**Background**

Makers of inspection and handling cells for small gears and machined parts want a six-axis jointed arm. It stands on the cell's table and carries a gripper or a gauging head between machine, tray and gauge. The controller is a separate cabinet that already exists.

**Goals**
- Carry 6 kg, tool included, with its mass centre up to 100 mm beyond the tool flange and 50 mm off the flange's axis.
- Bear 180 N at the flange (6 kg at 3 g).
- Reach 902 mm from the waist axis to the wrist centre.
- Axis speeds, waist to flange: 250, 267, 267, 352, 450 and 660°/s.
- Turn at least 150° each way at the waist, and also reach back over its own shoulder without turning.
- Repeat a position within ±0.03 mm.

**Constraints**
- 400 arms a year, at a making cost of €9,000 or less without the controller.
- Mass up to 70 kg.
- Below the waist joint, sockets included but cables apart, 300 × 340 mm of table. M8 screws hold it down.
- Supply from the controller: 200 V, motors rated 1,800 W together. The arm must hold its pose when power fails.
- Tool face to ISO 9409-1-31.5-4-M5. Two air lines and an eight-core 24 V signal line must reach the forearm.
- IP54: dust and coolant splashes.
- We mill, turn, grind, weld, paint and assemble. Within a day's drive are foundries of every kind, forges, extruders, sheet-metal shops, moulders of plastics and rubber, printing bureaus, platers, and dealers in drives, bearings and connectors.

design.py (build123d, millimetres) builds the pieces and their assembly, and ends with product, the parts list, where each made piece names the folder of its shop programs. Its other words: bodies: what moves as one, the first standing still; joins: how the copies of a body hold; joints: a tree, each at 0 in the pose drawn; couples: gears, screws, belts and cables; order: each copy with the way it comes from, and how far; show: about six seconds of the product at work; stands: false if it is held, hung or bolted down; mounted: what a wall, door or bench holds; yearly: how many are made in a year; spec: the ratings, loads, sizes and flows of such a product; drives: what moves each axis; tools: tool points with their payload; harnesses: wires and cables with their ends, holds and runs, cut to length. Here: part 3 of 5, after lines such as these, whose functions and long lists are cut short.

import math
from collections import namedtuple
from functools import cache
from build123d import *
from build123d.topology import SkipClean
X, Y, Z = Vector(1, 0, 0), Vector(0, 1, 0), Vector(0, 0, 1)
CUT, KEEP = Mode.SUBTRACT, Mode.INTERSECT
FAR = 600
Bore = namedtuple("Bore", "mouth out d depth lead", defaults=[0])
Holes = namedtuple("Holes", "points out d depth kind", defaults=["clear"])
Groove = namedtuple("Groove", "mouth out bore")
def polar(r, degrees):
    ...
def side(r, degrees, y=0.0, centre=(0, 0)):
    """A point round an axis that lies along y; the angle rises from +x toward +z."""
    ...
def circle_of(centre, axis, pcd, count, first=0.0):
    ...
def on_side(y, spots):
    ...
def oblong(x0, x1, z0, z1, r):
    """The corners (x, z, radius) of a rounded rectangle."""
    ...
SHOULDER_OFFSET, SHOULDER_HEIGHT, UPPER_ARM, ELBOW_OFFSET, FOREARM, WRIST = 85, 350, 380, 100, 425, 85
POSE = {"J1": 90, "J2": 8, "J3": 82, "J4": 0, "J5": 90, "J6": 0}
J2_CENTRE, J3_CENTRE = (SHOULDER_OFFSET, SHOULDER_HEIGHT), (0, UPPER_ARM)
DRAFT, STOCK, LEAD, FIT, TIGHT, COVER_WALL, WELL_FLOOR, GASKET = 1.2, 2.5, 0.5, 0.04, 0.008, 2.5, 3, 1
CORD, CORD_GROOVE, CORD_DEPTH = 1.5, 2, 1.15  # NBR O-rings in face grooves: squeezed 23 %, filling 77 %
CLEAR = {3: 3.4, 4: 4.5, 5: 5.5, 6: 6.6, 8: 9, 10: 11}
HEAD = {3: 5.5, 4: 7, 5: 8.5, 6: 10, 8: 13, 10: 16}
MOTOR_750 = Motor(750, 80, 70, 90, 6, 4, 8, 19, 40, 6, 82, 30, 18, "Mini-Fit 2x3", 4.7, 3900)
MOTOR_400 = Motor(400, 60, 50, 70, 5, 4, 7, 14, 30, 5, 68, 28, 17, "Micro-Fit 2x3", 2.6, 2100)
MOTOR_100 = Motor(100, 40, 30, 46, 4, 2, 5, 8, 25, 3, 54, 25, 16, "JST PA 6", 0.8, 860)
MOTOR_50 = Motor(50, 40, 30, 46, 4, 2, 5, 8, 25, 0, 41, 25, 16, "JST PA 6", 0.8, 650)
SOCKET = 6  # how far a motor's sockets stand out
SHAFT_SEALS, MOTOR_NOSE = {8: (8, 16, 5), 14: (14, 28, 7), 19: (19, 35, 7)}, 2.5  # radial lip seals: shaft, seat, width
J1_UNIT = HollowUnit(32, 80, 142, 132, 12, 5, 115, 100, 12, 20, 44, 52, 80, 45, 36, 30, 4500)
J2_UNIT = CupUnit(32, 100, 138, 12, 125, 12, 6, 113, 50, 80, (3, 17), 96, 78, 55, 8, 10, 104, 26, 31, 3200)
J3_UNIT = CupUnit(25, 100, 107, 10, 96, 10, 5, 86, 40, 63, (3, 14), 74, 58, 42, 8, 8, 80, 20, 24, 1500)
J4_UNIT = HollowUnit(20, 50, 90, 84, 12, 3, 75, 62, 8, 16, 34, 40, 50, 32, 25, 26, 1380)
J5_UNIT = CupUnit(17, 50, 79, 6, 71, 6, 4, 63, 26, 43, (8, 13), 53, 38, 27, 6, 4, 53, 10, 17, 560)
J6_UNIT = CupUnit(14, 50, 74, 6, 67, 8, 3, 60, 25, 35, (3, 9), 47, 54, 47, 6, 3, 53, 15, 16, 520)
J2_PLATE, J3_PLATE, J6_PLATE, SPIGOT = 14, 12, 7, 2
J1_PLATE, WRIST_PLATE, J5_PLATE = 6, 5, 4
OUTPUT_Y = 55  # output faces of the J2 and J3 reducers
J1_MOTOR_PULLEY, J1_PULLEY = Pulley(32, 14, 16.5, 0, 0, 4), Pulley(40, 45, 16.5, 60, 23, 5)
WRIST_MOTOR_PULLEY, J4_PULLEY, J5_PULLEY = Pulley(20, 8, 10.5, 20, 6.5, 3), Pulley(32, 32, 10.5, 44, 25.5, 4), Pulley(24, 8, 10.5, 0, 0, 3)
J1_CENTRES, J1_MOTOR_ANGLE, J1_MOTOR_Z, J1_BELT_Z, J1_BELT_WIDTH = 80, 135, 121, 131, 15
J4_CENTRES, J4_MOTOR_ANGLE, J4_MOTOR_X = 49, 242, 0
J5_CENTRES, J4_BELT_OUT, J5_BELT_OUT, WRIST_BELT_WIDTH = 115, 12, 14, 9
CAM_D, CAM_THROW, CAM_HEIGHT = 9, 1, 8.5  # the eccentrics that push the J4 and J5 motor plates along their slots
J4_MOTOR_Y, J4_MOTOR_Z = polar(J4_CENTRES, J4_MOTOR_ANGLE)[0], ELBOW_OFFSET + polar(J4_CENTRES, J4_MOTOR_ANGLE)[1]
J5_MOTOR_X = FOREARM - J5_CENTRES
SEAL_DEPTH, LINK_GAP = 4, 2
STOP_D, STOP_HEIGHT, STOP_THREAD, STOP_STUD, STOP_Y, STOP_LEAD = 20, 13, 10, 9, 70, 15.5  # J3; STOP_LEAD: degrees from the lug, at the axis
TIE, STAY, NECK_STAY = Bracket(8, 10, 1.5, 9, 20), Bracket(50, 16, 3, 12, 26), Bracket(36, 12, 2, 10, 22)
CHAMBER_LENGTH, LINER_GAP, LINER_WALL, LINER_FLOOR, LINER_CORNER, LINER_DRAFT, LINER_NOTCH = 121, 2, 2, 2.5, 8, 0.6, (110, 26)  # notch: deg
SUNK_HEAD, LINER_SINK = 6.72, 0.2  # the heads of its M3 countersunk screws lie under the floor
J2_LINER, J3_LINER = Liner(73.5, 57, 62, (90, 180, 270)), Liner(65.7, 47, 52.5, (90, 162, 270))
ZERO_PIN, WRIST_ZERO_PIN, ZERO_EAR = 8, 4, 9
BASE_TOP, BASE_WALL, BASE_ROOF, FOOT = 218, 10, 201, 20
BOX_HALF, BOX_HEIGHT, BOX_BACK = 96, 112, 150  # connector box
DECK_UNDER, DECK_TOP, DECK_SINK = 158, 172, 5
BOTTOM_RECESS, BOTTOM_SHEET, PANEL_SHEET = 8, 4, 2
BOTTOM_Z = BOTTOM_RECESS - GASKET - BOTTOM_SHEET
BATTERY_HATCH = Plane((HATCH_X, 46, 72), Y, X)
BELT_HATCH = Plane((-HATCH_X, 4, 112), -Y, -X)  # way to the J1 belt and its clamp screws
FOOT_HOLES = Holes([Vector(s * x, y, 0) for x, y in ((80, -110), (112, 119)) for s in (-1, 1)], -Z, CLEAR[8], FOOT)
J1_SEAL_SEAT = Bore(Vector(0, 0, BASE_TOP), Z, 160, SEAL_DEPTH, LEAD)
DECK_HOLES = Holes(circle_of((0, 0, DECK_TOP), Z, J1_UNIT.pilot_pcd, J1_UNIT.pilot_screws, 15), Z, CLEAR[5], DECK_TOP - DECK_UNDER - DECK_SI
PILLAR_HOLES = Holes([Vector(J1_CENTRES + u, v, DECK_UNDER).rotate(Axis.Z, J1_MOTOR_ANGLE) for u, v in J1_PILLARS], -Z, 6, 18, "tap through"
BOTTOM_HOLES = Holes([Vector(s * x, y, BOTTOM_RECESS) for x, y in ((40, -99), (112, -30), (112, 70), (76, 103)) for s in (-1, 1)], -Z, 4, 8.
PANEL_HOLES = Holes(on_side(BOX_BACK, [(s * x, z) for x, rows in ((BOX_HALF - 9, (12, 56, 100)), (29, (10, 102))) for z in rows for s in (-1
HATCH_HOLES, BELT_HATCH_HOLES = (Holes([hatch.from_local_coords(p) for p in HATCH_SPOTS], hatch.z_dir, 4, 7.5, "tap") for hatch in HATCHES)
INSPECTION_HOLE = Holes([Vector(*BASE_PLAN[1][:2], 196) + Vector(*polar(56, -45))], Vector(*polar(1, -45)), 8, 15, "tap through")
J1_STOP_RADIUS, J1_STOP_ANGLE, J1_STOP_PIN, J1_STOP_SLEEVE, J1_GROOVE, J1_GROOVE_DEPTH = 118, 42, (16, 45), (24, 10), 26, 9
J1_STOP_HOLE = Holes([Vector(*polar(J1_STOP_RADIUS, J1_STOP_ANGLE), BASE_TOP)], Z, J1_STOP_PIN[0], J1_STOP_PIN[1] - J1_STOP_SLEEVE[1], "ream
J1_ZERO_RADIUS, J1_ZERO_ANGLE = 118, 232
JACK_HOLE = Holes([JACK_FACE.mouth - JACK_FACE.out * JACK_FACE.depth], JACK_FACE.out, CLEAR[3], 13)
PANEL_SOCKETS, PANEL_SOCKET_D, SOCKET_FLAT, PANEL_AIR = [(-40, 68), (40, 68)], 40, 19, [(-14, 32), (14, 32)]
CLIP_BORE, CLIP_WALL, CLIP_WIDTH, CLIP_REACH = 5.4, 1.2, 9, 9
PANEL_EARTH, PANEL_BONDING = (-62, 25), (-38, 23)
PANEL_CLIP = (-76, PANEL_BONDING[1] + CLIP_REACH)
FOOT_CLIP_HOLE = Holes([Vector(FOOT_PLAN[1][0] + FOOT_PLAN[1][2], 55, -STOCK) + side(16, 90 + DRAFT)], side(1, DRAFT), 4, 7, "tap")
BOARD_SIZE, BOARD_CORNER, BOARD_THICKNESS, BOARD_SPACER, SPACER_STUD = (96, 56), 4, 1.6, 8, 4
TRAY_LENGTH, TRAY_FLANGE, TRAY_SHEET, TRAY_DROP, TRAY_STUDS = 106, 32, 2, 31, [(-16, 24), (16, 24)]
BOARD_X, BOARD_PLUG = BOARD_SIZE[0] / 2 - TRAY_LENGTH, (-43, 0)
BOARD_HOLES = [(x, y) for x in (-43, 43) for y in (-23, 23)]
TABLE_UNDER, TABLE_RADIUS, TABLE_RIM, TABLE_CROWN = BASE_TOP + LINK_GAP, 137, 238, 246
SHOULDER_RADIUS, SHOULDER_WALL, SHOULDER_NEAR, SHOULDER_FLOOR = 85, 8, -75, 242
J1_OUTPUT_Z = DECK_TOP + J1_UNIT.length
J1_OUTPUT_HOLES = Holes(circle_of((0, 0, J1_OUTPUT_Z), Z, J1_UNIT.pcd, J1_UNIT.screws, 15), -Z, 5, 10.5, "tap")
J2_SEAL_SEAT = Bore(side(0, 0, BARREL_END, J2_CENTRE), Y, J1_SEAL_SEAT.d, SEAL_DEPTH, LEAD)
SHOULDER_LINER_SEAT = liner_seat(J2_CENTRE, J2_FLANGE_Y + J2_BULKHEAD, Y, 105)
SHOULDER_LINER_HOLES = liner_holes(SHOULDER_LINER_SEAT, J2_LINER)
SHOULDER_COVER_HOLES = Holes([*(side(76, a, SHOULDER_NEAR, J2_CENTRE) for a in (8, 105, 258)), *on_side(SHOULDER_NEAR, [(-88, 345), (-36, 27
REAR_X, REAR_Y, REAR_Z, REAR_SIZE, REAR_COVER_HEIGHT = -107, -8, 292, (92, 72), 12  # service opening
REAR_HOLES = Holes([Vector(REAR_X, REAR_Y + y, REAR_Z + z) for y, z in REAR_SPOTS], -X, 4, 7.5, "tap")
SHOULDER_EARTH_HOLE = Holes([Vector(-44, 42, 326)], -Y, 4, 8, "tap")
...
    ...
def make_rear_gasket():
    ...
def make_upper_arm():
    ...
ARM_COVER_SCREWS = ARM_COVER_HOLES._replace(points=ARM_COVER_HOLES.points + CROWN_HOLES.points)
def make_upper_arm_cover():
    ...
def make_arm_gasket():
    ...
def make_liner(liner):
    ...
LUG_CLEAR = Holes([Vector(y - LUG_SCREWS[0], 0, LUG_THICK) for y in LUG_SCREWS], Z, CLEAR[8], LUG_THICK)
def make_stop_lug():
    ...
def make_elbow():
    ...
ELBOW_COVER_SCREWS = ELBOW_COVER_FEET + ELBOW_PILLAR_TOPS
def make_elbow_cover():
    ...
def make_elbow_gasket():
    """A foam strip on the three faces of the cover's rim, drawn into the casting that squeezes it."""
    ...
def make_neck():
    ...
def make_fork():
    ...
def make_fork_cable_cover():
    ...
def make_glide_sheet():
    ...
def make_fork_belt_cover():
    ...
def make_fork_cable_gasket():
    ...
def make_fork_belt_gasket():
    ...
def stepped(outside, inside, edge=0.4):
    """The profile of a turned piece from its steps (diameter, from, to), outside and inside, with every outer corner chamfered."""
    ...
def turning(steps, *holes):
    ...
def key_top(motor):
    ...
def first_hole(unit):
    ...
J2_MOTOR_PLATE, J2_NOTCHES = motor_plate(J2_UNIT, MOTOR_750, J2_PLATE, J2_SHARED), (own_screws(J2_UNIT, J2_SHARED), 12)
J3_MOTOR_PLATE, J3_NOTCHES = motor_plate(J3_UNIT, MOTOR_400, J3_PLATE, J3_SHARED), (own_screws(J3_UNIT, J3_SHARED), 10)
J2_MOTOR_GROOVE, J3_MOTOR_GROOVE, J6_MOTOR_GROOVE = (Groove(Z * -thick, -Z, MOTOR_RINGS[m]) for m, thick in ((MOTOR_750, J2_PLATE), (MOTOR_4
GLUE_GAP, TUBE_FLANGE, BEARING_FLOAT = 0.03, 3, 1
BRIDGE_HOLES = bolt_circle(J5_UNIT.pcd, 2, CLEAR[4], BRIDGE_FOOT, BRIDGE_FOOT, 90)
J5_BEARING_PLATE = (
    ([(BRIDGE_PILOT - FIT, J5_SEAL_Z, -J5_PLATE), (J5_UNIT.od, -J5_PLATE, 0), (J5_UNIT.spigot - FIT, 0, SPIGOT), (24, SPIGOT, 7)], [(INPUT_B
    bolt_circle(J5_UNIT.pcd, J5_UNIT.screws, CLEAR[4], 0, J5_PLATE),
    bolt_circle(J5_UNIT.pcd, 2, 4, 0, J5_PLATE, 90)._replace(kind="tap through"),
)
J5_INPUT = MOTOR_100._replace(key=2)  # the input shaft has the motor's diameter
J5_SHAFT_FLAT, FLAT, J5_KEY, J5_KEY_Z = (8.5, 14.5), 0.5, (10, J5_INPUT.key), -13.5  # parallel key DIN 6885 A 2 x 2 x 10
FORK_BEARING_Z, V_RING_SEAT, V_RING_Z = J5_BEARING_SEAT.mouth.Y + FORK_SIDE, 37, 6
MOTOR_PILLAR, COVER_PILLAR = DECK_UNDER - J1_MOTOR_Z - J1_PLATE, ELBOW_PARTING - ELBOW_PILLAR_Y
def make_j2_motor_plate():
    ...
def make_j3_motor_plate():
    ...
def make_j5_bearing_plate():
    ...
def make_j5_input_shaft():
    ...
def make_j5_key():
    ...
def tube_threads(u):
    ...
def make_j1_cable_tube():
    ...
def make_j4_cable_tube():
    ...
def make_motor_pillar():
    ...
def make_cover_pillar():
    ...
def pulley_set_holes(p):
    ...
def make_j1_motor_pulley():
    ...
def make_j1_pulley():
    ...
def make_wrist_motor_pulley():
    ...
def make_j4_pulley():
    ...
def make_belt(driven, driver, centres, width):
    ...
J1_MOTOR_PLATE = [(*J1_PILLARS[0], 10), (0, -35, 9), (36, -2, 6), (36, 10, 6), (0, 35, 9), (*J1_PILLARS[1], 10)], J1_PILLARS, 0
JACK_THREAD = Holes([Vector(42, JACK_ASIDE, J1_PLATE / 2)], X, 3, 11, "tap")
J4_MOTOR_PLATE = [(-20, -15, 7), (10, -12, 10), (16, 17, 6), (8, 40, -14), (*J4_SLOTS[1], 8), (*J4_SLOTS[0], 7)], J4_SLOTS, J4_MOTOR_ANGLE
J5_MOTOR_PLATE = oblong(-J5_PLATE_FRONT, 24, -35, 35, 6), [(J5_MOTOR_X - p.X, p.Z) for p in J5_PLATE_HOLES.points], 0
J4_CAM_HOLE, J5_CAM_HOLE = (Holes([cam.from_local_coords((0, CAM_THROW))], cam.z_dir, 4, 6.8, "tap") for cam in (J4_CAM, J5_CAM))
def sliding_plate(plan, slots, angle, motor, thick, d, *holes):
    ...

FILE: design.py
def make_j1_motor_plate():
    return sliding_plate(*J1_MOTOR_PLATE, MOTOR_400, J1_PLATE, 6, JACK_THREAD)


def make_j4_motor_plate():
    return sliding_plate(*J4_MOTOR_PLATE, MOTOR_100, WRIST_PLATE, 5)


def make_j5_motor_plate():
    return sliding_plate(*J5_MOTOR_PLATE, MOTOR_100, WRIST_PLATE, 4)


BRACKET_END, TIE_NOTCH = 5.5, (5, 1.5)


def z_bracket(height, width, t, web, reach):
    """A foot with one screw, a web and a tongue that is notched for a cable tie."""
    heel, tip = -BRACKET_END, reach + BRACKET_END
    with BuildPart() as part:
        with BuildSketch(Plane.XZ) as section:
            Polygon((heel, 0), (web + t, 0), (web + t, height - t), (tip, height - t), (tip, height), (web, height), (web, t), (heel, t), align=None)
            for corner, r in (((web + t, 0), 2 * t), ((web, height), 2 * t), ((web, t), t), ((web + t, height - t), t)):
                fillet(section.vertices().sort_by_distance(corner)[0], r)
        extrude(amount=width / 2, both=True)
        with Locations(*[(reach, s * (width - TIE_NOTCH[1]) / 2, height) for s in (-1, 1)]):
            Box(*TIE_NOTCH, 3 * t, mode=CUT)
        drill(Holes([Z * t], Z, CLEAR[4], t))
    return part.part


@cache
def make_tie_bracket():
    return z_bracket(*TIE)


@cache
def make_cable_stay():
    return z_bracket(*STAY)


def make_neck_stay():
    return z_bracket(*NECK_STAY)


# ================================================================ bought: servo motors (face on z = 0, shaft toward +z)
PLUGS = {"Mini-Fit 2x3": (13.8, 9.6, 9), "Micro-Fit 2x3": (9.9, 6.9, 6), "JST PA 6": (14, 5.8, 6), "JST GH 6": (8.8, 4.2, 3)}
ENCODER_PLUG = "JST GH 6"


def motor_sockets(m):
    """The mouths of the power and the encoder socket: on the side, but on the end of the motor in the wrist."""
    end = -(m.stator + m.brake + m.encoder)
    if m is MOTOR_50:
        return [Plane((x, 0, end - 1), Y, -Z) for x in (8, -2)]
    return [Plane((m.frame / 2 + SOCKET, 0, z), Y, X) for z in (12 - m.stator, end + m.encoder / 2 + 2)]


def socket(mouth, plug):
    w, h, deep = PLUGS[plug]
    block((-w / 2 - 1.8, w / 2 + 1.8), (-h / 2 - 1.8, h / 2 + 1.8), (-SOCKET - 2, 0), at=mouth)
    block((-w / 2 - 0.3, w / 2 + 0.3), (-h / 2 - 0.3, h / 2 + 0.3), (-deep - 0.2, 0), CUT, mouth)


def motor_case(m, z0, z1):
    corners = m.pcd - HEAD[m.screw] - 1
    with BuildSketch(Plane.XY.offset(z0)) as section:
        Rectangle(m.frame, m.frame)
        Rectangle(corners, corners, rotation=45, mode=KEEP)
    extrude(section.sketch, z1 - z0)


def end_screw(m):
    return 5 if m.shaft > 10 else 3


@cache
def make_stator(m, sealed=False):
    with BuildPart() as part:
        prism(centred((m.frame, m.frame), 4), Plane.XY.offset(-m.flange), m.flange)
        motor_case(m, -m.stator, -m.flange)
        turned(stepped([(m.pilot - FIT, -1, MOTOR_NOSE)], [(0, -1, MOTOR_NOSE)]))
        if sealed:
            bore(Bore(Z * MOTOR_NOSE, Z, *SHAFT_SEALS[m.shaft][1:]))
        ring(0, m.shaft + 0.04, -m.stator, 3, CUT)
        ring(0, m.frame / 2 + 1, 8 - m.stator, -10, CUT)
        drill(bolt_circle(m.pcd, m.screws, CLEAR[m.screw], 0, m.flange, 45))
        if m is not MOTOR_50:
            socket(motor_sockets(m)[0], m.plug)
    return part.part


@cache
def make_brake(m):
    with BuildPart() as part:
        motor_case(m, -m.stator - m.brake, -m.stator)
        ring(0, m.shaft + 3, -m.stator - m.brake, -m.stator, CUT)
        ring(0, 0.75 * m.frame + 2, -m.stator - 8.2, -m.stator - 4.8, CUT)
    return part.part


@cache
def make_encoder(m):
    top = -m.stator - m.brake
    with BuildPart() as part:
        motor_case(m, top - m.encoder, top)
        socket(motor_sockets(m)[1], ENCODER_PLUG)
        if m is MOTOR_50:
            socket(motor_sockets(m)[0], m.plug)
        ring(0, 30, top - 6, top, CUT)
    return part.part


@cache
def make_rotor(m):
    tail = -m.stator - m.brake - 4
    with BuildPart() as part:
        turned(stepped([(m.shaft - FIT, tail, m.reach)], [(0, tail, m.reach)]))
        ring(0, m.frame / 2, 8.05 - m.stator, -10.05)  # magnets
        ring(0, 0.75 * m.frame, -m.stator - 8, -m.stator - 5)  # brake disc
        ring(0, 26, tail, tail + 1)  # code disc
        if m.key:
            block((0, key_top(m)), (0.02 - m.key / 2, m.key / 2 - 0.02), (4, m.reach - 1))
        else:
            block(x=(m.shaft / 2 - FLAT, FAR), z=(3, FAR), mode=CUT)
        ring(0, end_screw(m), m.reach - 12, m.reach, CUT)
    return part.part


# ================================================================ bought: strain wave units with crossed roller bearings
def raceway(r, z0, z1, play=0.0):
    """The line between the rings of a crossed roller bearing, from z0 to z1."""
    mid, half = (z0 + z1) / 2, min((z1 - z0) / 4, 4)
    return [(r + play, z0), (r + play, mid - half), (r + half + play, mid), (r + play, mid + half), (r + play, z1)]


def bearing_end(u):
    return u.length - (5.5 if u.face > u.race else 3)


def spline_groove(u):
    return Groove(Vector(), -Z, u.spigot + 2)


def make_circular_spline(u):
    with BuildPart() as part:
        turned(stepped([(u.od, 0, u.flange), (u.body - FIT, u.flange, u.teeth[1])], [(u.spigot, 0, SPIGOT + 0.5), (u.pitch + 0.1, SPIGOT + 0.5, u.teeth[1])]))
        groove(spline_groove(u))
        drill(bolt_circle(u.pcd, u.screws, CLEAR[u.screw], u.flange, u.flange, first_hole(u)))
    return part.part


def make_outer_ring(u):
    with BuildPart() as part:
        r, end = (u.body - FIT) / 2, bearing_end(u)
        turned([(u.race / 2 + 0.05, u.teeth[1]), *raceway(u.race / 2, u.teeth[1] + 1, end, 0.05)[1:], (r - LEAD, end), (r, end - LEAD), (r, u.teeth[1])])
    return part.part


def output_threads(u):
    return bolt_circle(u.out_pcd, u.out_screws, u.out_screw, u.length, 5 if u.face > u.race else u.length - u.floor - 3)


def make_output_ring(u):
    with BuildPart() as part:
        end, neck = bearing_end(u), min(u.face, u.race - 2) / 2
        turned([(u.hole / 2, u.floor + 2), (u.pitch / 2 + 1, u.floor + 2), (u.pitch / 2 + 1, u.teeth[1] + 1), *raceway(u.race / 2, u.teeth[1] + 1, end), (neck - 1, end), (neck - 1, end + 1), (u.hole / 2, end + 1)])
        turned(stepped([(u.face - FIT, end + 0.5, u.length)], [(u.hole, end + 0.5, u.length)]))
        drill(output_threads(u))
    return part.part


def make_flexspline(u):
    with BuildPart() as part:
        ring(u.pitch - 1.6, u.pitch, u.teeth[0], u.floor)
        ring(u.hole, u.pitch, u.floor, u.floor + 2)
    return part.part


J5_HUB_END = J5_SHAFT_FLAT[1] + 1.5


def hub_end(m, plate):
    return m.reach - plate + (3 if m.key else 1.5)


def make_wave_generator(u, m, plate=None):
    """The cam with its thin ball bearing, on a hub that fits the shaft's key or flat."""
    start, tip, end = (u.teeth[0], m.reach - plate, hub_end(m, plate)) if plate else (*J5_SHAFT_FLAT, J5_HUB_END)
    with BuildPart() as part:
        ring(0, u.pitch - 1.7, start, u.teeth[1])
        ring(0, m.shaft + m.key + 6, start, end)
        with BuildSketch():
            Circle(m.shaft / 2)
            with Locations((0, 0) if m.key else (m.shaft / 2 - FLAT + 0.02, 0)):
                Rectangle(key_top(m) + 0.3, m.key or m.shaft, align=(Align.MIN, Align.CENTER), mode=Mode.ADD if m.key else CUT)
        extrude(amount=tip, mode=CUT)
        ring(0, CLEAR[end_screw(m)], 0, end, CUT)
    return part.part


def spline_threads(u):
    return Holes(circle_of((0, 0, 0), Z, u.pilot_pcd, u.pilot_screws, 180 / u.pilot_screws), -Z, u.screw, 2.5 * u.screw)


def make_hollow_spline(u):
    with BuildPart() as part:
        turned(stepped([(u.pilot - FIT, 0, u.spline - 0.5), (u.pilot - 12, u.spline - 0.5, u.spline + 1)], [(u.shaft + 0.04, 0, 5), (u.pitch + 0.1, 5, u.spline + 1)]))
        drill(spline_threads(u))
    return part.part


def make_hollow_inner_ring(u):
    with BuildPart() as part:
        turned([(u.pitch / 2 + 1, u.ring - 1), (u.pitch / 2 + 1, u.spline + 1), *raceway(u.pilot / 2 - 5, u.spline + 1, u.ring - 1)])
    return part.part


def make_hollow_outer_ring(u):
    with BuildPart() as part:
        race = raceway(u.pilot / 2 - 5, u.spline + 1, u.ring - 1, 0.05)
        turned([(race[0][0], u.spline), *race[1:-1], (race[0][0], u.ring), (u.od / 2, u.ring), (u.od / 2, u.spline)])
        drill(bolt_circle(u.pcd, u.screws, CLEAR[u.screw], u.ring, u.ring - u.spline, 15))
    return part.part


def make_hat_flexspline(u):
    with BuildPart() as part:
        ring(u.pitch - 1.6, u.pitch, 7, u.ring)
        turned(stepped([(u.od - FIT, u.ring, u.length)], [(u.shaft + 0.04, u.ring, u.length)]))
        drill(bolt_circle(u.pcd, u.screws, CLEAR[u.screw], u.length, u.length - u.ring, 15), tube_threads(u))
    return part.part


def make_hollow_wave_generator(u):
    with BuildPart() as part:
        turned(stepped([(u.shaft - FIT, -u.stub, 5.05), (u.shaft + 5, 5.05, 7), (u.pitch - 1.7, 7, u.spline), (u.shaft + 5, u.spline, u.ring - 0.05), (u.shaft - FIT, u.ring - 0.05, u.length - 1)], [(u.bore, -u.stub, u.length - 1)]))
        block(x=(u.shaft / 2 - FLAT, FAR), z=(-FAR, -3), mode=CUT)
        block(y=(u.shaft / 2 - FLAT, FAR), z=(-FAR, -3), mode=CUT)
    return part.part


# ================================================================ bought: small parts
def hexagon(flats, z0, z1, mode=Mode.ADD):
    with BuildSketch(Plane.XY.offset(z0)) as section:
        RegularPolygon(flats / 2, 6, major_radius=False)
    extrude(section.sketch, z1 - z0, mode=mode)


@cache
def make_screw(name):
    standard, size = name.split(" M")
    d, length = map(int, size.split("x"))
    shank = [(0, -length), (0.39 * d, -length), (d / 2, 0.12 * d - length), (d / 2, -0.62 * d * (standard == "ISO10642"))]
    head, key = {
        "ISO4762": ([(HEAD[d] / 2, 0), (HEAD[d] / 2, 0.9 * d), (0.45 * HEAD[d], d), (0, d)], 0.8 * d),
        "ISO7380": ([(0.95 * d, 0), (0.95 * d, 0.08 * d), (0.86 * d, 0.22 * d), (0.39 * d, 0.55 * d), (0, 0.55 * d)], 0.62 * d),
        "ISO10642": ([(1.12 * d, 0), (0, 0)], 0.66 * d),
        "ISO4026": ([(0, 0)], d / 2),
    }[standard]
    with BuildPart() as part:
        turned(shank + head)
        hexagon(key, head[-1][1] - 0.4 * d, head[-1][1], CUT)
    return part.part


@cache
def make_foot_bolt():
    with BuildPart() as part:
        add(make_screw("ISO4762 M8x35"))
        rod((0, 0, 0), -Z, *FOOT_WASHER)
        block(z=(-FAR, -FOOT - FOOT_WASHER[1]), mode=CUT)  # the end that lies in the table is left off
    return part.part


@cache
def make_nut(d, flats, height):
    with BuildPart() as part:
        hexagon(flats, 0, height)
        ring(d, 1.1 * flats, 0, height, KEEP)
    return part.part


@cache
def make_sleeve(inner, outer, length, edge=0.2):
    with BuildPart() as part:
        turned(stepped([(outer, 0, length)], [(inner, 0, length)], edge))
    return part.part


def make_insert(d, outer, length):
    with BuildPart() as part:
        ring(d, outer, -length, 0)
    return part.part


def make_bearing_ring(size, outer):
    bore_d, od, width = size
    split = bore_d + 0.32 * (od - bore_d)
    return make_sleeve(split + 0.06, od, width) if outer else make_sleeve(bore_d, split, width)


@cache
def make_o_ring(bore_d):
    with BuildPart() as part:
        Torus((bore_d + CORD) / 2, CORD / 2)
    return part.part


@cache
def make_face_seal(d):
    r, tip = d / 2 + 0.15, SEAL_DEPTH + LINK_GAP + 0.7  # tight in its seat; the lip is drawn into its track
    with BuildPart() as part:
        turned([(r - 2.5, 0), (r, 0), (r, 2.5), (r - 1.5, 2.5), (r - 0.5, tip), (r - 1.3, tip), (r - 2.5, 2.5)])
    return part.part


@cache
def make_shaft_seal(shaft):
    """A radial lip seal under z = 0, open toward +z; its lip is drawn into the shaft."""
    r, seat, width = (v / k for v, k in zip(SHAFT_SEALS[shaft], (2, 2, 1)))
    with BuildPart() as part:
        turned([(r + 0.6, -width), (seat + 0.05, -width), (seat + 0.05, 0), (seat - 1, 0), (seat - 1, 1.2 - width), (r + 1.6, 1.2 - width), (r + 1.4, -0.5), (r + 0.4, -0.5), (r - 0.15, -1.2)])
    return part.part


def make_v_ring():
    r, tip = V_RING_SEAT / 2 - 0.4, FORK_BEARING_Z - V_RING_Z + 0.5  # stretched on its seat; the lip is drawn into its track
    with BuildPart() as part:
        turned([(r, 0), (r + 3, 0), (r + 3, 2.5), (r + 1.3, 2.5), (r + 3.1, tip), (r + 2.3, tip), (r, 2.5)])
    return part.part


@cache
def make_stop_pad():
    with BuildPart() as part:
        prism(centred(PAD_SIZE[:2], 2), Plane.XY, PAD_SIZE[2])
        turned(stepped([(PAD_STEM[0] + 0.3, -PAD_STEM[1], 1)], [(0, -PAD_STEM[1], 1)]))
    return part.part


@cache
def make_hole_plug(d):
    return turning(([(d + 0.2, -d, 0), (1.4 * d, 0, 1.2)], [(0, -d, 1.2)]))


@cache
def make_cable_clip():
    """A P-clip, closed: its two tabs lie on z = 0 round the screw, and its loop lies along y."""
    r = CLIP_BORE / 2 + CLIP_WALL
    with BuildPart() as part:
        with BuildSketch(Plane.XZ):
            with Locations((-CLIP_WIDTH / 2, 0)):
                Rectangle(CLIP_REACH + CLIP_WIDTH / 2, 2 * CLIP_WALL, align=Align.MIN)
            with Locations((CLIP_REACH, r)):
                Circle(r)
                Circle(CLIP_BORE / 2, mode=CUT)
        extrude(amount=CLIP_WIDTH / 2, both=True)
        drill(Holes([Z * 2 * CLIP_WALL], Z, 4.2, 2 * CLIP_WALL))
    return part.part


@cache
def make_tension_cam():
    with BuildPart() as part:
        ring(0, CAM_D, 0, WRIST_PLATE + 0.5)
        hexagon(CAM_D, WRIST_PLATE + 0.5, CAM_HEIGHT)
        drill(Holes([Vector(0, CAM_THROW, CAM_HEIGHT)], Z, 4.1, CAM_HEIGHT))
    return part.part


def make_twin_union():
    width, length, height = UNION_SIZE
    with BuildPart() as part:
        across(oblong(-width / 2, width / 2, 0, height, 3), -length / 2, length / 2)
        drill(Holes(on_side(length / 2, [(s * UNION_PITCH / 2, height / 2) for s in (-1, 1)]), Y, 4, length))
        drill(Holes([Vector(0, p.Z - UPPER_ARM / 2, height) for p in UNION_HOLE.points], Z, CLEAR[3], height))
    return part.part


@cache
def make_stop_bolt():
    with BuildPart() as part:
        turned(stepped([(STOP_THREAD, -STOP_STUD, 0), (STOP_D, 0, STOP_HEIGHT)], [(0, -STOP_STUD, STOP_HEIGHT)], 0.6))
        hexagon(6, STOP_HEIGHT - 4, STOP_HEIGHT, CUT)
    return part.part


@cache
def make_air_union():
    with BuildPart() as part:
        turned(stepped([(12, -13, 0), (11, 0, 14)], [(4, -13, 14)]))
        hexagon(14, 0, 4)
        ring(0, 4, 0, 4, CUT)
    return part.part


@cache
def make_panel_socket():
    with BuildPart() as part:
        turned(stepped([(36, -10, -5), (46, -5, -PANEL_SHEET), (PANEL_SOCKET_D, -PANEL_SHEET, 22)], [(0, -10, 6), (34, 6, 22)]))
        block(y=(-FAR, -SOCKET_FLAT), z=(-PANEL_SHEET, FAR), mode=CUT)
    return part.part


def make_hand_socket():
    with BuildPart() as part:
        turned(stepped([(16, -10, 1), (14, 1, 12)], [(0, -10, 12)]))
        hexagon(19, 0, 3)
        block((-6, 6), (-2.4, 2.4), (-10, -6.8), CUT)  # header for a JST GH 8
    return part.part


def make_hand_plug():
    return turning(([(22, 3, 16), (17, 16, 22), (10, 22, 26)], [(14, 3, 12), (0, 12, 26)]))


PROBE_GLAND, PROBE_NECK = Plane((0, -21, 14), X, (0, *polar(1, 165))), 3


def make_gauging_head():
    top, tip = PROBE_SIZE[2], PROBE_SIZE[2] + PROBE_TIP[1]
    with BuildPart() as part:
        turned(stepped([(10, -10, top - 1), (PROBE_TIP[0], top - 1, tip)], [(0, -10, tip)]))
        hexagon(19, 0, PROBE_NECK)
        prism(centred(PROBE_SIZE[:2], 6), Plane.XY.offset(PROBE_NECK), top - PROBE_NECK)
        prism(centred((20, 13), 6), PROBE_GLAND.offset(-8), 8)
    return part.part


@cache
def make_board_standoff():
    with BuildPart() as part:
        hexagon(5.5, 0, BOARD_SPACER)
        ring(0, 3, -SPACER_STUD, 0)
        ring(0, 3, 2, BOARD_SPACER, CUT)
    return part.part


# ================================================================ places
def frame(origin, z, x=None):
    return Plane(origin, x_dir=x, z_dir=z).location


GROUND = Location()
ARM = Pos(SHOULDER_OFFSET, 0, SHOULDER_HEIGHT) * Rot(0, POSE["J2"], 0)
ELBOW = ARM * Pos(0, 0, UPPER_ARM) * Rot(0, POSE["J3"] - 90, 0)
FORE = ELBOW * Pos(0, 0, ELBOW_OFFSET)
HAND = FORE * Pos(FOREARM, 0, 0) * Rot(0, POSE["J5"], 0)
FLANGE = HAND * frame((WRIST - FLANGE_HEIGHT, 0, 0), X, Y)
ADAPTER = FLANGE * Pos(0, 0, FLANGE_HEIGHT)
PROBE = ADAPTER * Pos(0, 0, ADAPTER_HEIGHT)
J1_DRIVE = Pos(0, 0, DECK_TOP)
J2_DRIVE = frame(side(0, 0, OUTPUT_Y - J2_UNIT.length, J2_CENTRE), Y, -X)
J3_DRIVE = ELBOW * frame((0, OUTPUT_Y - J3_UNIT.length, 0), Y, -X)
J4_DRIVE = FORE * frame((J4_DECK, 0, 0), X, Y)
J5_DRIVE = FORE * frame((FOREARM, FORK_SIDE + J5_UNIT.flange, 0), -Y, X)
J6_DRIVE = FLANGE * Pos(0, 0, -J6_UNIT.length)
J2_OUTPUT, J3_OUTPUT, J5_OUTPUT = J2_DRIVE * Rot(0, 0, POSE["J2"]), J3_DRIVE * Rot(0, 0, 90 - POSE["J3"]), J5_DRIVE * Rot(0, 0, -POSE["J5"])
J1_PLATE_PLACE = Rot(0, 0, J1_MOTOR_ANGLE) * Pos(J1_CENTRES, 0, J1_MOTOR_Z)
J1_MOTOR = frame(J1_PLATE_PLACE.position, Z, -Y)
J2_MOTOR, J3_MOTOR, J6_MOTOR = J2_DRIVE * Pos(0, 0, -J2_PLATE), J3_DRIVE * Pos(0, 0, -J3_PLATE), J6_DRIVE * Pos(0, 0, -J6_PLATE)
J4_MOTOR = ELBOW * frame((J4_MOTOR_X, J4_MOTOR_Y, J4_MOTOR_Z), X, Y)
J5_MOTOR = FORE * frame((J5_MOTOR_X, FORK_SIDE, 0), Y, -X)
BELT_PLAY, LOCK_WASHER, FOOT_WASHER = 0.75, (4.3, 8, 0.5), (15, 1.6)
J1_DRIVER, J1_DRIVEN = J1_MOTOR * Pos(0, 0, J1_BELT_Z - J1_MOTOR_Z - BELT_PLAY), frame((0, 0, J1_BELT_Z + J1_BELT_WIDTH + BELT_PLAY), -Z, Y)
J4_DRIVER, J5_DRIVER = J4_MOTOR * Pos(0, 0, J4_BELT_OUT - BELT_PLAY), J5_MOTOR * Pos(0, 0, J5_BELT_OUT - BELT_PLAY)
J4_DRIVEN = FORE * frame((J4_MOTOR_X + J4_BELT_OUT + WRIST_BELT_WIDTH + BELT_PLAY, 0, 0), -X, Z)
J5_DRIVEN = FORE * frame((FOREARM, FORK_SIDE + J5_BELT_OUT + WRIST_BELT_WIDTH + BELT_PLAY, 0), -Y, X)
PANEL_PLACE = frame((0, BOX_BACK + GASKET, 0), Y, -X)
HATCH, REAR_SEAT, ARM_SEAT = BATTERY_HATCH.location, frame((REAR_X, REAR_Y, REAR_Z), -X, -Y), ARM * frame((0, ARM_OUTER, 0), Y, -X)
TRAY = Pos(BATTERY_HATCH.from_local_coords((0, -TRAY_DROP, GASKET)))
BOARD = TRAY * Pos(BOARD_X, 0, TRAY_SHEET + BOARD_SPACER)
TRAY_STUD_PLACES = [TRAY * frame((PANEL_SHEET, y, z), -X) for y, z in TRAY_STUDS]
BRIDGE = J5_DRIVE * frame((0, 0, -J5_PLATE), -Z, X)
UNION = ARM * frame(sum(UNION_HOLE.points, Vector()) / 2, Y, -X)
TRUNNION_PLACE = FORE * frame(TRUNNION_SEAT.mouth, Y, X)
FORK_BEARING_PLACE = TRUNNION_PLACE * Pos(0, 0, FORK_BEARING_Z)

HAND_SOCKET, TOOL_STAY = FORE * Pos(HAND_HOLE.points[0]), FORE * Pos(STAY_HOLE.points[0])
LUG_PLACE = ARM * frame(LUG_HOLES.points[0], LUG_HOLES.out, Y)
TIES = {body: [link * seat.location for seat in seats] for body, link, seats in (("shoulder", GROUND, SHOULDER_TIES), ("upper arm", ARM, ARM_TIES), ("elbow", ELBOW, ELBOW_TIES), ("forearm", FORE, FORK_TIES))}
TIE_PLACES = [place for places in TIES.values() for place in places]
AIR_INLETS, AIR_OUTLETS = [PANEL_PLACE * Pos(*p, PANEL_SHEET) for p in PANEL_AIR], [FORE * Pos(p) for p in AIR_HOLES.points]
POWER_SOCKET, SIGNAL_SOCKET = (PANEL_PLACE * Pos(*p, PANEL_SHEET) for p in PANEL_SOCKETS)
EARTH_SEAT, BONDING_SEAT = PANEL_PLACE * frame((*PANEL_EARTH, 0), -Z, X), PANEL_PLACE * frame((*PANEL_BONDING, PANEL_SHEET), Z, -X)  # x: the way the lead leaves
PANEL_CLIP_SEAT, FOOT_CLIP_SEAT = PANEL_PLACE * frame((*PANEL_CLIP, PANEL_SHEET), Z, -Y), frame(FOOT_CLIP_HOLE.points[0], FOOT_CLIP_HOLE.out, side(1, DRAFT - 90))


def over(link, holes, grip=0.0):
    """The places of screws that stand in these holes, their heads so far above the mouths."""
    return [link * frame(p + holes.out * grip, holes.out) for p in holes.points]


def behind(link, holes):
    """The places of screws that pass these holes from the far end."""
    return [link * frame(p - holes.out * holes.depth, -holes.out) for p in holes.points]


SEALED_PLATES = {"Bottom": (GROUND, BOTTOM_HOLES), "Panel": (GROUND, PANEL_HOLES), "Side": (GROUND, HATCH_HOLES), "Belt": (GROUND, BELT_HATCH_HOLES), "Neck": (FORE, NECK_HATCH_HOLES)}  # they seat on spacer rings
EARTH_POINTS = {
    "Shoulder": ("shoulder", GROUND, SHOULDER_EARTH_HOLE), "Arm": ("upper arm", ARM, ARM_EARTH_HOLE), "Elbow": ("elbow", ELBOW, ELBOW_EARTH_HOLE),
    "Fork": ("forearm", FORE, FORK_EARTH_HOLE), "Wrist": ("wrist", HAND, WRIST_EARTH_HOLE),
}


# name: body, place of the grooved piece, groove
O_RINGS = {
    "J2 O-ring": ("shoulder", J2_DRIVE, spline_groove(J2_UNIT)), "J2 motor O-ring": ("shoulder", J2_DRIVE, J2_MOTOR_GROOVE), "J2 output O-ring": ("upper arm", ARM, ARM_GROOVES[0]),
    "J3 O-ring": ("elbow", J3_DRIVE, spline_groove(J3_UNIT)), "J3 motor O-ring": ("elbow", J3_DRIVE, J3_MOTOR_GROOVE), "J3 output O-ring": ("upper arm", ARM, ARM_GROOVES[1]),
    "J5 O-ring": ("forearm", J5_DRIVE, spline_groove(J5_UNIT)), "J5 output O-ring": ("wrist", HAND, J5_OUTPUT_GROOVE),
    "J6 O-ring": ("wrist", J6_DRIVE, spline_groove(J6_UNIT)), "J6 motor O-ring": ("wrist", J6_DRIVE, J6_MOTOR_GROOVE), "J6 output O-ring": ("flange", FLANGE, FLANGE_GROOVE),
}


def o_ring(name):
    _, place, g = O_RINGS[name]
    return place * frame(g.mouth - g.out * CORD_DEPTH / 2, g.out) * make_o_ring(g.bore)


def motor_screws(place, m):
    return behind(place, bolt_circle(m.pcd, m.screws, m.screw, 0, m.flange, 45))


def set_screws(place, p, length, motor=None):
    """Two at right angles: on the key and on the shaft, or else on two flats."""
    tips = (key_top(motor), (p.bore - FIT) / 2) if motor else (p.bore / 2 - FLAT,) * 2
    return [place * frame(Z * h.points[0].Z + h.out * (tip + length), h.out) for h, tip in zip(pulley_set_holes(p), tips)]


def earth_washers(name):
    return [place * make_sleeve(*LOCK_WASHER, 0.1) for place in over(*EARTH_POINTS[name][1:])]


# Cap screws are class 12.9. Every thread takes a locking and sealing compound, which is not drawn
# name: standard, body, places
SCREWS = {
    "J1 output screw": ("ISO4762 M5x40", "shoulder", over(GROUND, J1_OUTPUT_HOLES, J1_UNIT.length - J1_UNIT.spline)),
    "J1 deck screw": ("ISO4762 M5x20", "base", behind(GROUND, DECK_HOLES)),
    "J1 motor screw": ("ISO4762 M5x12", "base", motor_screws(J1_MOTOR, MOTOR_400)),
    "J1 tension screw": ("ISO4762 M6x18", "base", over(GROUND, PILLAR_HOLES, MOTOR_PILLAR + J1_PLATE)),
    "J1 jack screw": ("ISO4762 M3x30", "base", over(GROUND, JACK_HOLE)),
    "J1 driver set screw": ("ISO4026 M4x12", "J1 rotor", set_screws(J1_DRIVER, J1_MOTOR_PULLEY, 12, MOTOR_400)),
    "J1 driven set screw": ("ISO4026 M5x8", "J1 input", set_screws(J1_DRIVEN, J1_PULLEY, 8)),
    "J2 flange screw": ("ISO4762 M6x40", "shoulder", behind(J2_DRIVE, J2_MOTOR_PLATE[1])),
    "J2 reducer screw": ("ISO4762 M6x25", "shoulder", [J2_DRIVE * frame(p, -Z) for p in J2_NOTCHES[0]]),
    "J2 motor screw": ("ISO4762 M6x20", "shoulder", motor_screws(J2_MOTOR, MOTOR_750)),
    "J2 shaft screw": ("ISO4762 M5x12", "J2 rotor", [J2_DRIVE * Pos(0, 0, hub_end(MOTOR_750, J2_PLATE))]),
    "J2 output screw": ("ISO4762 M10x25", "upper arm", behind(ARM, ARM_HOLES[0])),
    "J3 flange screw": ("ISO4762 M5x30", "elbow", behind(J3_DRIVE, J3_MOTOR_PLATE[1])),
    "J3 reducer screw": ("ISO4762 M5x20", "elbow", [J3_DRIVE * frame(p, -Z) for p in J3_NOTCHES[0]]),
    "J3 motor screw": ("ISO4762 M5x16", "elbow", motor_screws(J3_MOTOR, MOTOR_400)),
    "J3 shaft screw": ("ISO4762 M5x12", "J3 rotor", [J3_DRIVE * Pos(0, 0, hub_end(MOTOR_400, J3_PLATE))]),
    "J3 output screw": ("ISO4762 M8x25", "upper arm", behind(ARM, ARM_HOLES[1])),
    "J4 output screw": ("ISO4762 M3x30", "forearm", over(FORE, J4_OUTPUT_HOLES, J4_UNIT.length - J4_UNIT.spline)),
    "J4 deck screw": ("ISO4762 M3x16", "elbow", behind(ELBOW, J4_HOLES)),
    "J4 motor screw": ("ISO4762 M4x10", "elbow", motor_screws(J4_MOTOR, MOTOR_100)),
    "J4 tension screw": ("ISO4762 M5x12", "elbow", over(ELBOW, J4_PLATE_HOLES, WRIST_PLATE)),
    "J4 cam screw": ("ISO4762 M4x14", "elbow", over(ELBOW, J4_CAM_HOLE, CAM_HEIGHT)),
    "J4 driver set screw": ("ISO4026 M3x4", "J4 rotor", set_screws(J4_DRIVER, WRIST_MOTOR_PULLEY, 4, MOTOR_100)),
    "J4 driven set screw": ("ISO4026 M4x6", "J4 input", set_screws(J4_DRIVEN, J4_PULLEY, 6)),
    "Neck screw": ("ISO4762 M5x25", "forearm", behind(FORE, NECK_HOLES)),
    "J5 flange screw": ("ISO4762 M4x18", "forearm", behind(J5_DRIVE, J5_BEARING_PLATE[1])),
    "J5 output screw": ("ISO4762 M4x10", "wrist", behind(HAND, J5_OUTPUT_HOLES)),
    "J5 motor screw": ("ISO4762 M4x10", "forearm", motor_screws(J5_MOTOR, MOTOR_100)),
    "J5 tension screw": ("ISO4762 M4x12", "forearm", over(FORE, J5_PLATE_HOLES, WRIST_PLATE)),
    "J5 cam screw": ("ISO4762 M4x14", "forearm", over(FORE, J5_CAM_HOLE, CAM_HEIGHT)),
    "J5 bridge screw": ("ISO4762 M4x8", "forearm", over(BRIDGE, BRIDGE_HOLES)),
    "J5 driver set screw": ("ISO4026 M3x4", "J5 rotor", set_screws(J5_DRIVER, WRIST_MOTOR_PULLEY, 4, MOTOR_100)),
    "J5 driven set screw": ("ISO4026 M3x10", "J5 input", set_screws(J5_DRIVEN, J5_PULLEY, 10, J5_INPUT)),
    "Trunnion screw": ("ISO7380 M3x8", "forearm", over(FORE, TRUNNION_HOLES, TRUNNION_FLANGE)),
    "Guide screw": ("ISO7380 M3x12", "wrist", over(HAND, GUIDE_HOLE, GUIDE_FOOT[1])),
    "Glide screw": ("ISO7380 M3x6", "forearm", over(FORE, GLIDE_HOLES, GASKET)),
    "J6 flange screw": ("ISO4762 M3x20", "wrist", over(HAND, J6_HOLES, J6_PLATE + J6_UNIT.flange)),
    "J6 motor screw": ("ISO4762 M4x12", "wrist", motor_screws(J6_MOTOR, MOTOR_50)),
    "J6 shaft screw": ("ISO4762 M3x10", "J6 rotor", [J6_DRIVE * Pos(0, 0, hub_end(MOTOR_50, J6_PLATE))]),
    "J6 output screw": ("ISO7380 M3x6", "flange", over(FLANGE, FLANGE_HOLES, -FLANGE_SINKS[0].depth)),
    "J5 shaft screw": ("ISO4762 M3x6", "J5 input", [J5_DRIVE * Pos(0, 0, J5_HUB_END)]),
    "J1 tube screw": ("ISO7380 M3x8", "shoulder", over(J1_DRIVE, tube_threads(J1_UNIT), TUBE_FLANGE)),
    "J4 tube screw": ("ISO7380 M3x8", "forearm", over(J4_DRIVE, tube_threads(J4_UNIT), TUBE_FLANGE)),
    "Adapter screw": ("ISO4762 M5x16", "flange", over(ADAPTER, ADAPTER_HOLES, -ADAPTER_SINK)),
    "J3 lug screw": ("ISO4762 M8x12", "upper arm", over(LUG_PLACE, LUG_CLEAR, -LUG_SINK)),
    "Shoulder liner screw": ("ISO10642 M3x8", "shoulder", over(GROUND, SHOULDER_LINER_HOLES, LINER_FLOOR - LINER_SINK)),
    "Arm liner screw": ("ISO10642 M3x8", "upper arm", [place for holes in ARM_LINER_HOLES for place in over(ARM, holes, LINER_FLOOR - LINER_SINK)]),
    "Elbow liner screw": ("ISO10642 M3x8", "elbow", over(ELBOW, ELBOW_LINER_HOLES, LINER_FLOOR - LINER_SINK)),
    "Shoulder tie screw": ("ISO7380 M4x6", "shoulder", [p * Pos(0, 0, TIE.sheet) for p in TIES["shoulder"]]),
    "Arm tie screw": ("ISO7380 M4x8", "upper arm", [p * Pos(0, 0, TIE.sheet) for p in TIES["upper arm"]]),
    "Elbow tie screw": ("ISO7380 M4x6", "elbow", [p * Pos(0, 0, TIE.sheet) for p in TIES["elbow"]]),
    "Fork tie screw": ("ISO7380 M4x6", "forearm", [p * Pos(0, 0, TIE.sheet) for p in TIES["forearm"]]),
    "Base stay screw": ("ISO7380 M4x8", "base", [BASE_STAY.location * Pos(0, 0, STAY.sheet)]),
    "Neck stay screw": ("ISO7380 M4x8", "forearm", over(FORE, NECK_TIE_HOLE, NECK_STAY.sheet)),
    "Union screw": ("ISO4762 M3x20", "upper arm", over(ARM, UNION_HOLE, UNION_SIZE[2])),
    "Tool stay screw": ("ISO7380 M4x8", "forearm", [TOOL_STAY * Pos(0, 0, STAY.sheet)]),
    "Bottom plate screw": ("ISO7380 M4x12", "base", over(GROUND, BOTTOM_HOLES, GASKET + BOTTOM_SHEET)),
    "Panel screw": ("ISO4762 M4x10", "base", over(GROUND, PANEL_HOLES, GASKET + PANEL_SHEET)),
    "Clip screw": ("ISO7380 M4x8", "base", over(GROUND, FOOT_CLIP_HOLE, 2 * CLIP_WALL)),
    "Side plate screw": ("ISO7380 M4x8", "base", over(GROUND, HATCH_HOLES, GASKET + PANEL_SHEET)),
    "Belt plate screw": ("ISO7380 M4x8", "base", over(GROUND, BELT_HATCH_HOLES, GASKET + PANEL_SHEET)),
    "Neck plate screw": ("ISO7380 M4x8", "forearm", over(FORE, NECK_HATCH_HOLES, GASKET + PANEL_SHEET)),
    **{f"{name} earth screw": ("ISO4762 M4x6", body, over(link, holes, LOCK_WASHER[2])) for name, (body, link, holes) in EARTH_POINTS.items()},
    "Board screw": ("ISO7380 M3x6", "base", [BOARD * Pos(*p, BOARD_THICKNESS) for p in BOARD_HOLES]),
    "Inspection plug": ("ISO4026 M8x8", "base", over(GROUND, INSPECTION_HOLE, -0.5)),
    "Eye hole plug": ("ISO4026 M10x10", "elbow", over(ELBOW, EYE_HOLE)),
    "Transport hole plug": ("ISO4026 M10x10", "upper arm", over(ARM, TRANSPORT_HOLES)),
    "Blanking screw": ("ISO7380 M8x12", "elbow", over(ELBOW, UNDER_HOLE)),
    "Fitting hole plug": ("ISO4026 M6x6", "elbow", over(ELBOW, FITTING_HOLES)),
    "Shoulder cover screw": ("ISO4762 M4x10", "shoulder", over(GROUND, SHOULDER_COVER_HOLES, GASKET + WELL_FLOOR)),
    "Rear cover screw": ("ISO4762 M4x10", "shoulder", over(GROUND, REAR_HOLES, GASKET + WELL_FLOOR)),
    "Arm cover screw": ("ISO4762 M4x10", "upper arm", over(ARM, ARM_COVER_SCREWS, GASKET + WELL_FLOOR)),
    "Elbow cover screw": ("ISO4762 M4x10", "elbow", over(ELBOW, ELBOW_COVER_HOLES._replace(points=ELBOW_COVER_SCREWS), WELL_FLOOR)),
    "Elbow rim screw": ("ISO4762 M4x20", "elbow", behind(ELBOW, RIM_HOLE)),
    "Cable cover screw": ("ISO4762 M3x10", "forearm", over(FORE, CABLE_COVER_HOLES, GASKET + WELL_FLOOR)),
    "Belt cover screw": ("ISO4762 M3x10", "forearm", over(FORE, BELT_COVER_HOLES, GASKET + WELL_FLOOR)),
    "Wrist cover screw": ("ISO4762 M3x10", "wrist", over(HAND, WRIST_COVER_HOLES, GASKET + WELL_FLOOR)),
}


def screws(name):
    standard, _, places = SCREWS[name]
    return [place * make_screw(standard) for place in places]


if __name__ == "__main__":
    assembly = Compound(children=[
        GROUND * make_base(),  # Base-1
        Pos(0, 0, BOTTOM_Z + BOTTOM_SHEET) * make_bottom_gasket(),  # Bottom gasket-1
        Pos(0, 0, BOTTOM_Z) * make_bottom_plate(),  # Bottom plate-1
        BASE_STAY.location * make_cable_stay(),  # Cable stay-1
        PANEL_PLACE * Pos(0, 0, -GASKET) * make_panel_gasket(),  # Panel gasket-1
        PANEL_PLACE * make_connector_panel(),  # Connector panel-1
        POWER_SOCKET * make_panel_socket(),  # Power socket-1
        SIGNAL_SOCKET * make_panel_socket(),  # Signal socket-1
        *[PANEL_PLACE * Pos(*p, PANEL_SHEET) * make_nut(PANEL_SOCKET_D, 44, 5) for p in PANEL_SOCKETS],  # Socket nut
        *[place * make_air_union() for place in AIR_INLETS + AIR_OUTLETS],  # Air union
        *[PANEL_PLACE * Pos(*p, -4) * make_nut(12, 17, 4) for p in PANEL_AIR],  # Union nut
        EARTH_SEAT * Pos(0, 0, -PANEL_SHEET) * make_sleeve(0, 4, 10),  # Earth stud-1
        EARTH_SEAT * make_sleeve(*LOCK_WASHER, 0.1),  # Earth washer-1
        EARTH_SEAT * Pos(0, 0, LOCK_WASHER[2]) * make_nut(4, 7, 3.2),  # Earth nut-1
        BONDING_SEAT * Pos(0, 0, -PANEL_SHEET) * make_sleeve(0, 4, 10),  # Bonding stud-1
        BONDING_SEAT * make_sleeve(*LOCK_WASHER, 0.1),  # Bonding washer-1
        BONDING_SEAT * Pos(0, 0, LOCK_WASHER[2]) * make_nut(4, 7, 3.2),  # Bonding nut-1
        PANEL_CLIP_SEAT * Pos(0, 0, -PANEL_SHEET) * make_sleeve(0, 4, 10),  # Clip stud-1
        PANEL_CLIP_SEAT * make_cable_clip(),  # Cable clip-1
        PANEL_CLIP_SEAT * Pos(0, 0, 2 * CLIP_WALL) * make_nut(4, 7, 3.2),  # Clip nut-1
        FOOT_CLIP_SEAT * make_cable_clip(),  # Cable clip-2
        *earth_washers("Shoulder"),  # Shoulder earth washer
        *earth_washers("Arm"),  # Arm earth washer
        *earth_washers("Elbow"),  # Elbow earth washer
        *earth_washers("Fork"),  # Fork earth washer
        *earth_washers("Wrist"),  # Wrist earth washer
        HATCH * make_side_gasket(),  # Side gasket-1
        HATCH * Pos(0, 0, GASKET) * make_side_plate(),  # Side plate-1
        *[place * make_sleeve(0, 4, 10) for place in TRAY_STUD_PLACES],  # Tray stud
        *[place * Pos(0, 0, PANEL_SHEET + TRAY_SHEET) * make_nut(4, 7, 3.2) for place in TRAY_STUD_PLACES],  # Tray nut
        TRAY * make_battery_tray(),  # Battery tray-1
        BELT_HATCH.location * Pos(0, 0, GASKET) * make_neck_plate(),  # Belt plate-1
        *[place * Pos(0, 0, FOOT_WASHER[1]) * make_foot_bolt() for place in behind(GROUND, FOOT_HOLES)],  # Foot bolt
        over(GROUND, J1_STOP_HOLE, -J1_STOP_HOLE.depth)[0] * make_sleeve(0, J1_STOP_PIN[0] + 0.02, J1_STOP_PIN[1], 0.8),  # J1 stop pin-1
        over(GROUND, J1_STOP_HOLE)[0] * make_sleeve(J1_STOP_PIN[0] - 0.4, *J1_STOP_SLEEVE, 0.5),  # J1 stop sleeve-1
        *[BOARD * Pos(*p, -BOARD_SPACER) * make_board_standoff() for p in BOARD_HOLES],  # Board standoff
        BOARD * make_battery_board(),  # Battery board-1
        J1_DRIVE * make_hollow_spline(J1_UNIT),  # J1 circular spline-1
        J1_DRIVE * make_hollow_inner_ring(J1_UNIT),  # J1 bearing inner ring-1
        J1_DRIVE * make_hollow_outer_ring(J1_UNIT),  # J1 bearing outer ring-1
        J1_DRIVE * make_hat_flexspline(J1_UNIT),  # J1 flexspline-1
        J1_DRIVE * make_hollow_wave_generator(J1_UNIT),  # J1 wave generator-1
        J1_MOTOR * make_stator(MOTOR_400),  # J1 stator-1
        J1_MOTOR * make_rotor(MOTOR_400),  # J1 rotor-1
        J1_MOTOR * make_brake(MOTOR_400),  # J1 brake-1
        J1_MOTOR * make_encoder(MOTOR_400),  # J1 encoder-1
        *[place * make_motor_pillar() for place in over(GROUND, PILLAR_HOLES)],  # Motor pillar
        J1_PLATE_PLACE * make_j1_motor_plate(),  # J1 motor plate-1
        J1_DRIVER * make_j1_motor_pulley(),  # J1 motor pulley-1
        J1_DRIVEN * make_j1_pulley(),  # J1 pulley-1
        Pos(0, 0, J1_BELT_Z) * Rot(0, 0, J1_MOTOR_ANGLE) * make_belt(J1_PULLEY, J1_MOTOR_PULLEY, J1_CENTRES, J1_BELT_WIDTH),  # J1 belt-1
        Pos(0, 0, J1_OUTPUT_Z) * make_j1_cable_tube(),  # J1 cable tube-1
        GROUND * frame(J1_SEAL_SEAT.mouth, J1_SEAL_SEAT.out) * Pos(0, 0, -SEAL_DEPTH) * make_face_seal(J1_SEAL_SEAT.d),  # J1 seal-1
        GROUND * frame(J2_SEAL_SEAT.mouth, J2_SEAL_SEAT.out) * Pos(0, 0, -SEAL_DEPTH) * make_face_seal(J2_SEAL_SEAT.d),  # J2 seal-1
        ELBOW * frame(J3_SEAL_SEAT.mouth, J3_SEAL_SEAT.out) * Pos(0, 0, -SEAL_DEPTH) * make_face_seal(J3_SEAL_SEAT.d),  # J3 seal-1
        ELBOW * frame(J4_SEAL_SEAT.mouth, J4_SEAL_SEAT.out) * Pos(0, 0, -SEAL_DEPTH) * make_face_seal(J4_SEAL_SEAT.d),  # J4 seal-1
        GROUND * make_shoulder(),  # Shoulder-1
        frame((0, SHOULDER_NEAR, 0), -Y, X) * make_shoulder_gasket(),  # Shoulder gasket-1
        Pos(0, -GASKET, 0) * make_shoulder_cover(),  # Shoulder cover-1
        REAR_SEAT * make_rear_gasket(),  # Rear gasket-1
        REAR_SEAT * Pos(0, 0, GASKET) * make_shoulder_rear_cover(),  # Shoulder rear cover-1
        J2_DRIVE * make_circular_spline(J2_UNIT),  # J2 circular spline-1
        J2_DRIVE * make_outer_ring(J2_UNIT),  # J2 bearing outer ring-1
        J2_OUTPUT * make_output_ring(J2_UNIT),  # J2 bearing inner ring-1
        J2_OUTPUT * make_flexspline(J2_UNIT),  # J2 flexspline-1
        J2_DRIVE * make_wave_generator(J2_UNIT, MOTOR_750, J2_PLATE),  # J2 wave generator-1
        o_ring("J2 O-ring"),  # J2 O-ring-1
        o_ring("J2 motor O-ring"),  # J2 motor O-ring-1
        o_ring("J2 output O-ring"),  # J2 output O-ring-1
        J2_DRIVE * make_j2_motor_plate(),  # J2 motor plate-1
        J2_MOTOR * make_stator(MOTOR_750, True),  # J2 stator-1
        J2_MOTOR * Pos(0, 0, MOTOR_NOSE) * make_shaft_seal(MOTOR_750.shaft),  # J2 shaft seal-1
        J2_MOTOR * make_rotor(MOTOR_750),  # J2 rotor-1
        J2_MOTOR * make_brake(MOTOR_750),  # J2 brake-1
        J2_MOTOR * make_encoder(MOTOR_750),  # J2 encoder-1
        ARM * make_upper_arm(),  # Upper arm-1

        SHOULDER_LINER_SEAT.location * make_liner(J2_LINER),  # J2 liner-1
        ARM * ARM_LINER_SEATS[0].location * make_liner(J2_LINER),  # J2 liner-2
        ELBOW * ELBOW_LINER_SEAT.location * make_liner(J3_LINER),  # J3 liner-1
        ARM * ARM_LINER_SEATS[1].location * make_liner(J3_LINER),  # J3 liner-2
        ARM_SEAT * make_arm_gasket(),  # Arm gasket-1
        ARM_SEAT * Pos(0, 0, GASKET) * make_upper_arm_cover(),  # Upper arm cover-1
        LUG_PLACE * make_stop_lug(),  # Stop lug-1
        over(ARM, LUG_DOWEL_HOLE, -8)[0] * make_sleeve(0, 8, 20, 0.8),  # Lug dowel-1
        *[frame(h.points[0], h.out, Y) * make_stop_pad() for h in PAD_HOLES],  # Stop pad
        Pos(*polar(J1_ZERO_RADIUS, J1_ZERO_ANGLE), TABLE_RIM + 2) * make_hole_plug(ZERO_PIN),  # J1 zero plug-1
        over(FORE, FORK_ZERO_HOLE)[0] * make_hole_plug(WRIST_ZERO_PIN),  # J5 zero plug-1
        *[over(ELBOW, h)[0] * make_stop_bolt() for h in J3_STOP_HOLES],  # Stop bolt
        ELBOW * make_elbow(),  # Elbow-1
        ELBOW * make_elbow_cover(),  # Elbow cover-1
        ELBOW * make_elbow_gasket(),  # Elbow gasket-1
        ELBOW * frame(RIM_EAR, Y) * make_insert(*RIM_INSERT),  # Rim insert-1
        *[place * make_cover_pillar() for place in over(ELBOW, ELBOW_PILLAR_HOLES)],  # Cover pillar
        J3_DRIVE * make_circular_spline(J3_UNIT),  # J3 circular spline-1
        J3_DRIVE * make_outer_ring(J3_UNIT),  # J3 bearing outer ring-1
        J3_OUTPUT * make_output_ring(J3_UNIT),  # J3 bearing inner ring-1
        J3_OUTPUT * make_flexspline(J3_UNIT),  # J3 flexspline-1
        J3_DRIVE * make_wave_generator(J3_UNIT, MOTOR_400, J3_PLATE),  # J3 wave generator-1
        o_ring("J3 O-ring"),  # J3 O-ring-1
        o_ring("J3 motor O-ring"),  # J3 motor O-ring-1
        o_ring("J3 output O-ring"),  # J3 output O-ring-1
        J3_DRIVE * make_j3_motor_plate(),  # J3 motor plate-1
        J3_MOTOR * make_stator(MOTOR_400, True),  # J3 stator-1
        J3_MOTOR * Pos(0, 0, MOTOR_NOSE) * make_shaft_seal(MOTOR_400.shaft),  # J3 shaft seal-1
        J3_MOTOR * make_rotor(MOTOR_400),  # J3 rotor-1
        J3_MOTOR * make_brake(MOTOR_400),  # J3 brake-1
        J3_MOTOR * make_encoder(MOTOR_400),  # J3 encoder-1
        J4_DRIVE * make_hollow_spline(J4_UNIT),  # J4 circular spline-1
        J4_DRIVE * make_hollow_inner_ring(J4_UNIT),  # J4 bearing inner ring-1
        J4_DRIVE * make_hollow_outer_ring(J4_UNIT),  # J4 bearing outer ring-1
        J4_DRIVE * make_hat_flexspline(J4_UNIT),  # J4 flexspline-1
        J4_DRIVE * make_hollow_wave_generator(J4_UNIT),  # J4 wave generator-1
        J4_MOTOR * make_stator(MOTOR_100),  # J4 stator-1
        J4_MOTOR * make_rotor(MOTOR_100),  # J4 rotor-1
        J4_MOTOR * make_brake(MOTOR_100),  # J4 brake-1
        J4_MOTOR * make_encoder(MOTOR_100),  # J4 encoder-1
        J4_MOTOR * make_j4_motor_plate(),  # J4 motor plate-1
        J4_DRIVER * make_wrist_motor_pulley(),  # Wrist motor pulley-1
        J4_DRIVEN * make_j4_pulley(),  # J4 pulley-1
        J4_DRIVE * Pos(0, 0, J4_MOTOR_X + J4_BELT_OUT - J4_DECK) * Rot(0, 0, J4_MOTOR_ANGLE) * make_belt(J4_PULLEY, WRIST_MOTOR_PULLEY, J4_CENTRES, WRIST_BELT_WIDTH),  # J4 belt-1
        J4_DRIVE * Pos(0, 0, J4_UNIT.length) * make_j4_cable_tube(),  # J4 cable tube-1
        FORE * make_neck(),  # Neck-1
        FORE * make_fork(),  # Fork-1
        over(FORE, NECK_DOWEL, -5)[0] * make_sleeve(0, 5, 10, 0.5),  # Dowel-1
        FORE * frame((0, -FORK_SIDE, 0), -Y, X) * make_glide_sheet(),  # Glide sheet-1
        FORE * frame((0, -FORK_SIDE, 0), -Y, X) * make_fork_cable_gasket(),  # Fork cable gasket-1
        FORE * frame((0, FORK_SIDE, 0), Y, X) * make_fork_belt_gasket(),  # Fork belt gasket-1
        FORE * frame((0, -FORK_SIDE - GASKET, 0), -Y, X) * make_fork_cable_cover(),  # Fork cable cover-1
        FORE * frame((0, FORK_SIDE + GASKET, 0), Y, X) * make_fork_belt_cover(),  # Fork belt cover-1
        J5_DRIVE * make_circular_spline(J5_UNIT),  # J5 circular spline-1
        J5_DRIVE * make_outer_ring(J5_UNIT),  # J5 bearing outer ring-1
        J5_OUTPUT * make_output_ring(J5_UNIT),  # J5 bearing inner ring-1
        J5_OUTPUT * make_flexspline(J5_UNIT),  # J5 flexspline-1
        J5_DRIVE * make_wave_generator(J5_UNIT, MOTOR_100._replace(key=0)),  # J5 wave generator-1
        o_ring("J5 O-ring"),  # J5 O-ring-1
        o_ring("J5 output O-ring"),  # J5 output O-ring-1
        J5_DRIVE * make_j5_bearing_plate(),  # J5 bearing plate-1
        J5_DRIVE * make_j5_input_shaft(),  # J5 input shaft-1
        J5_DRIVE * make_j5_key(),  # J5 key-1
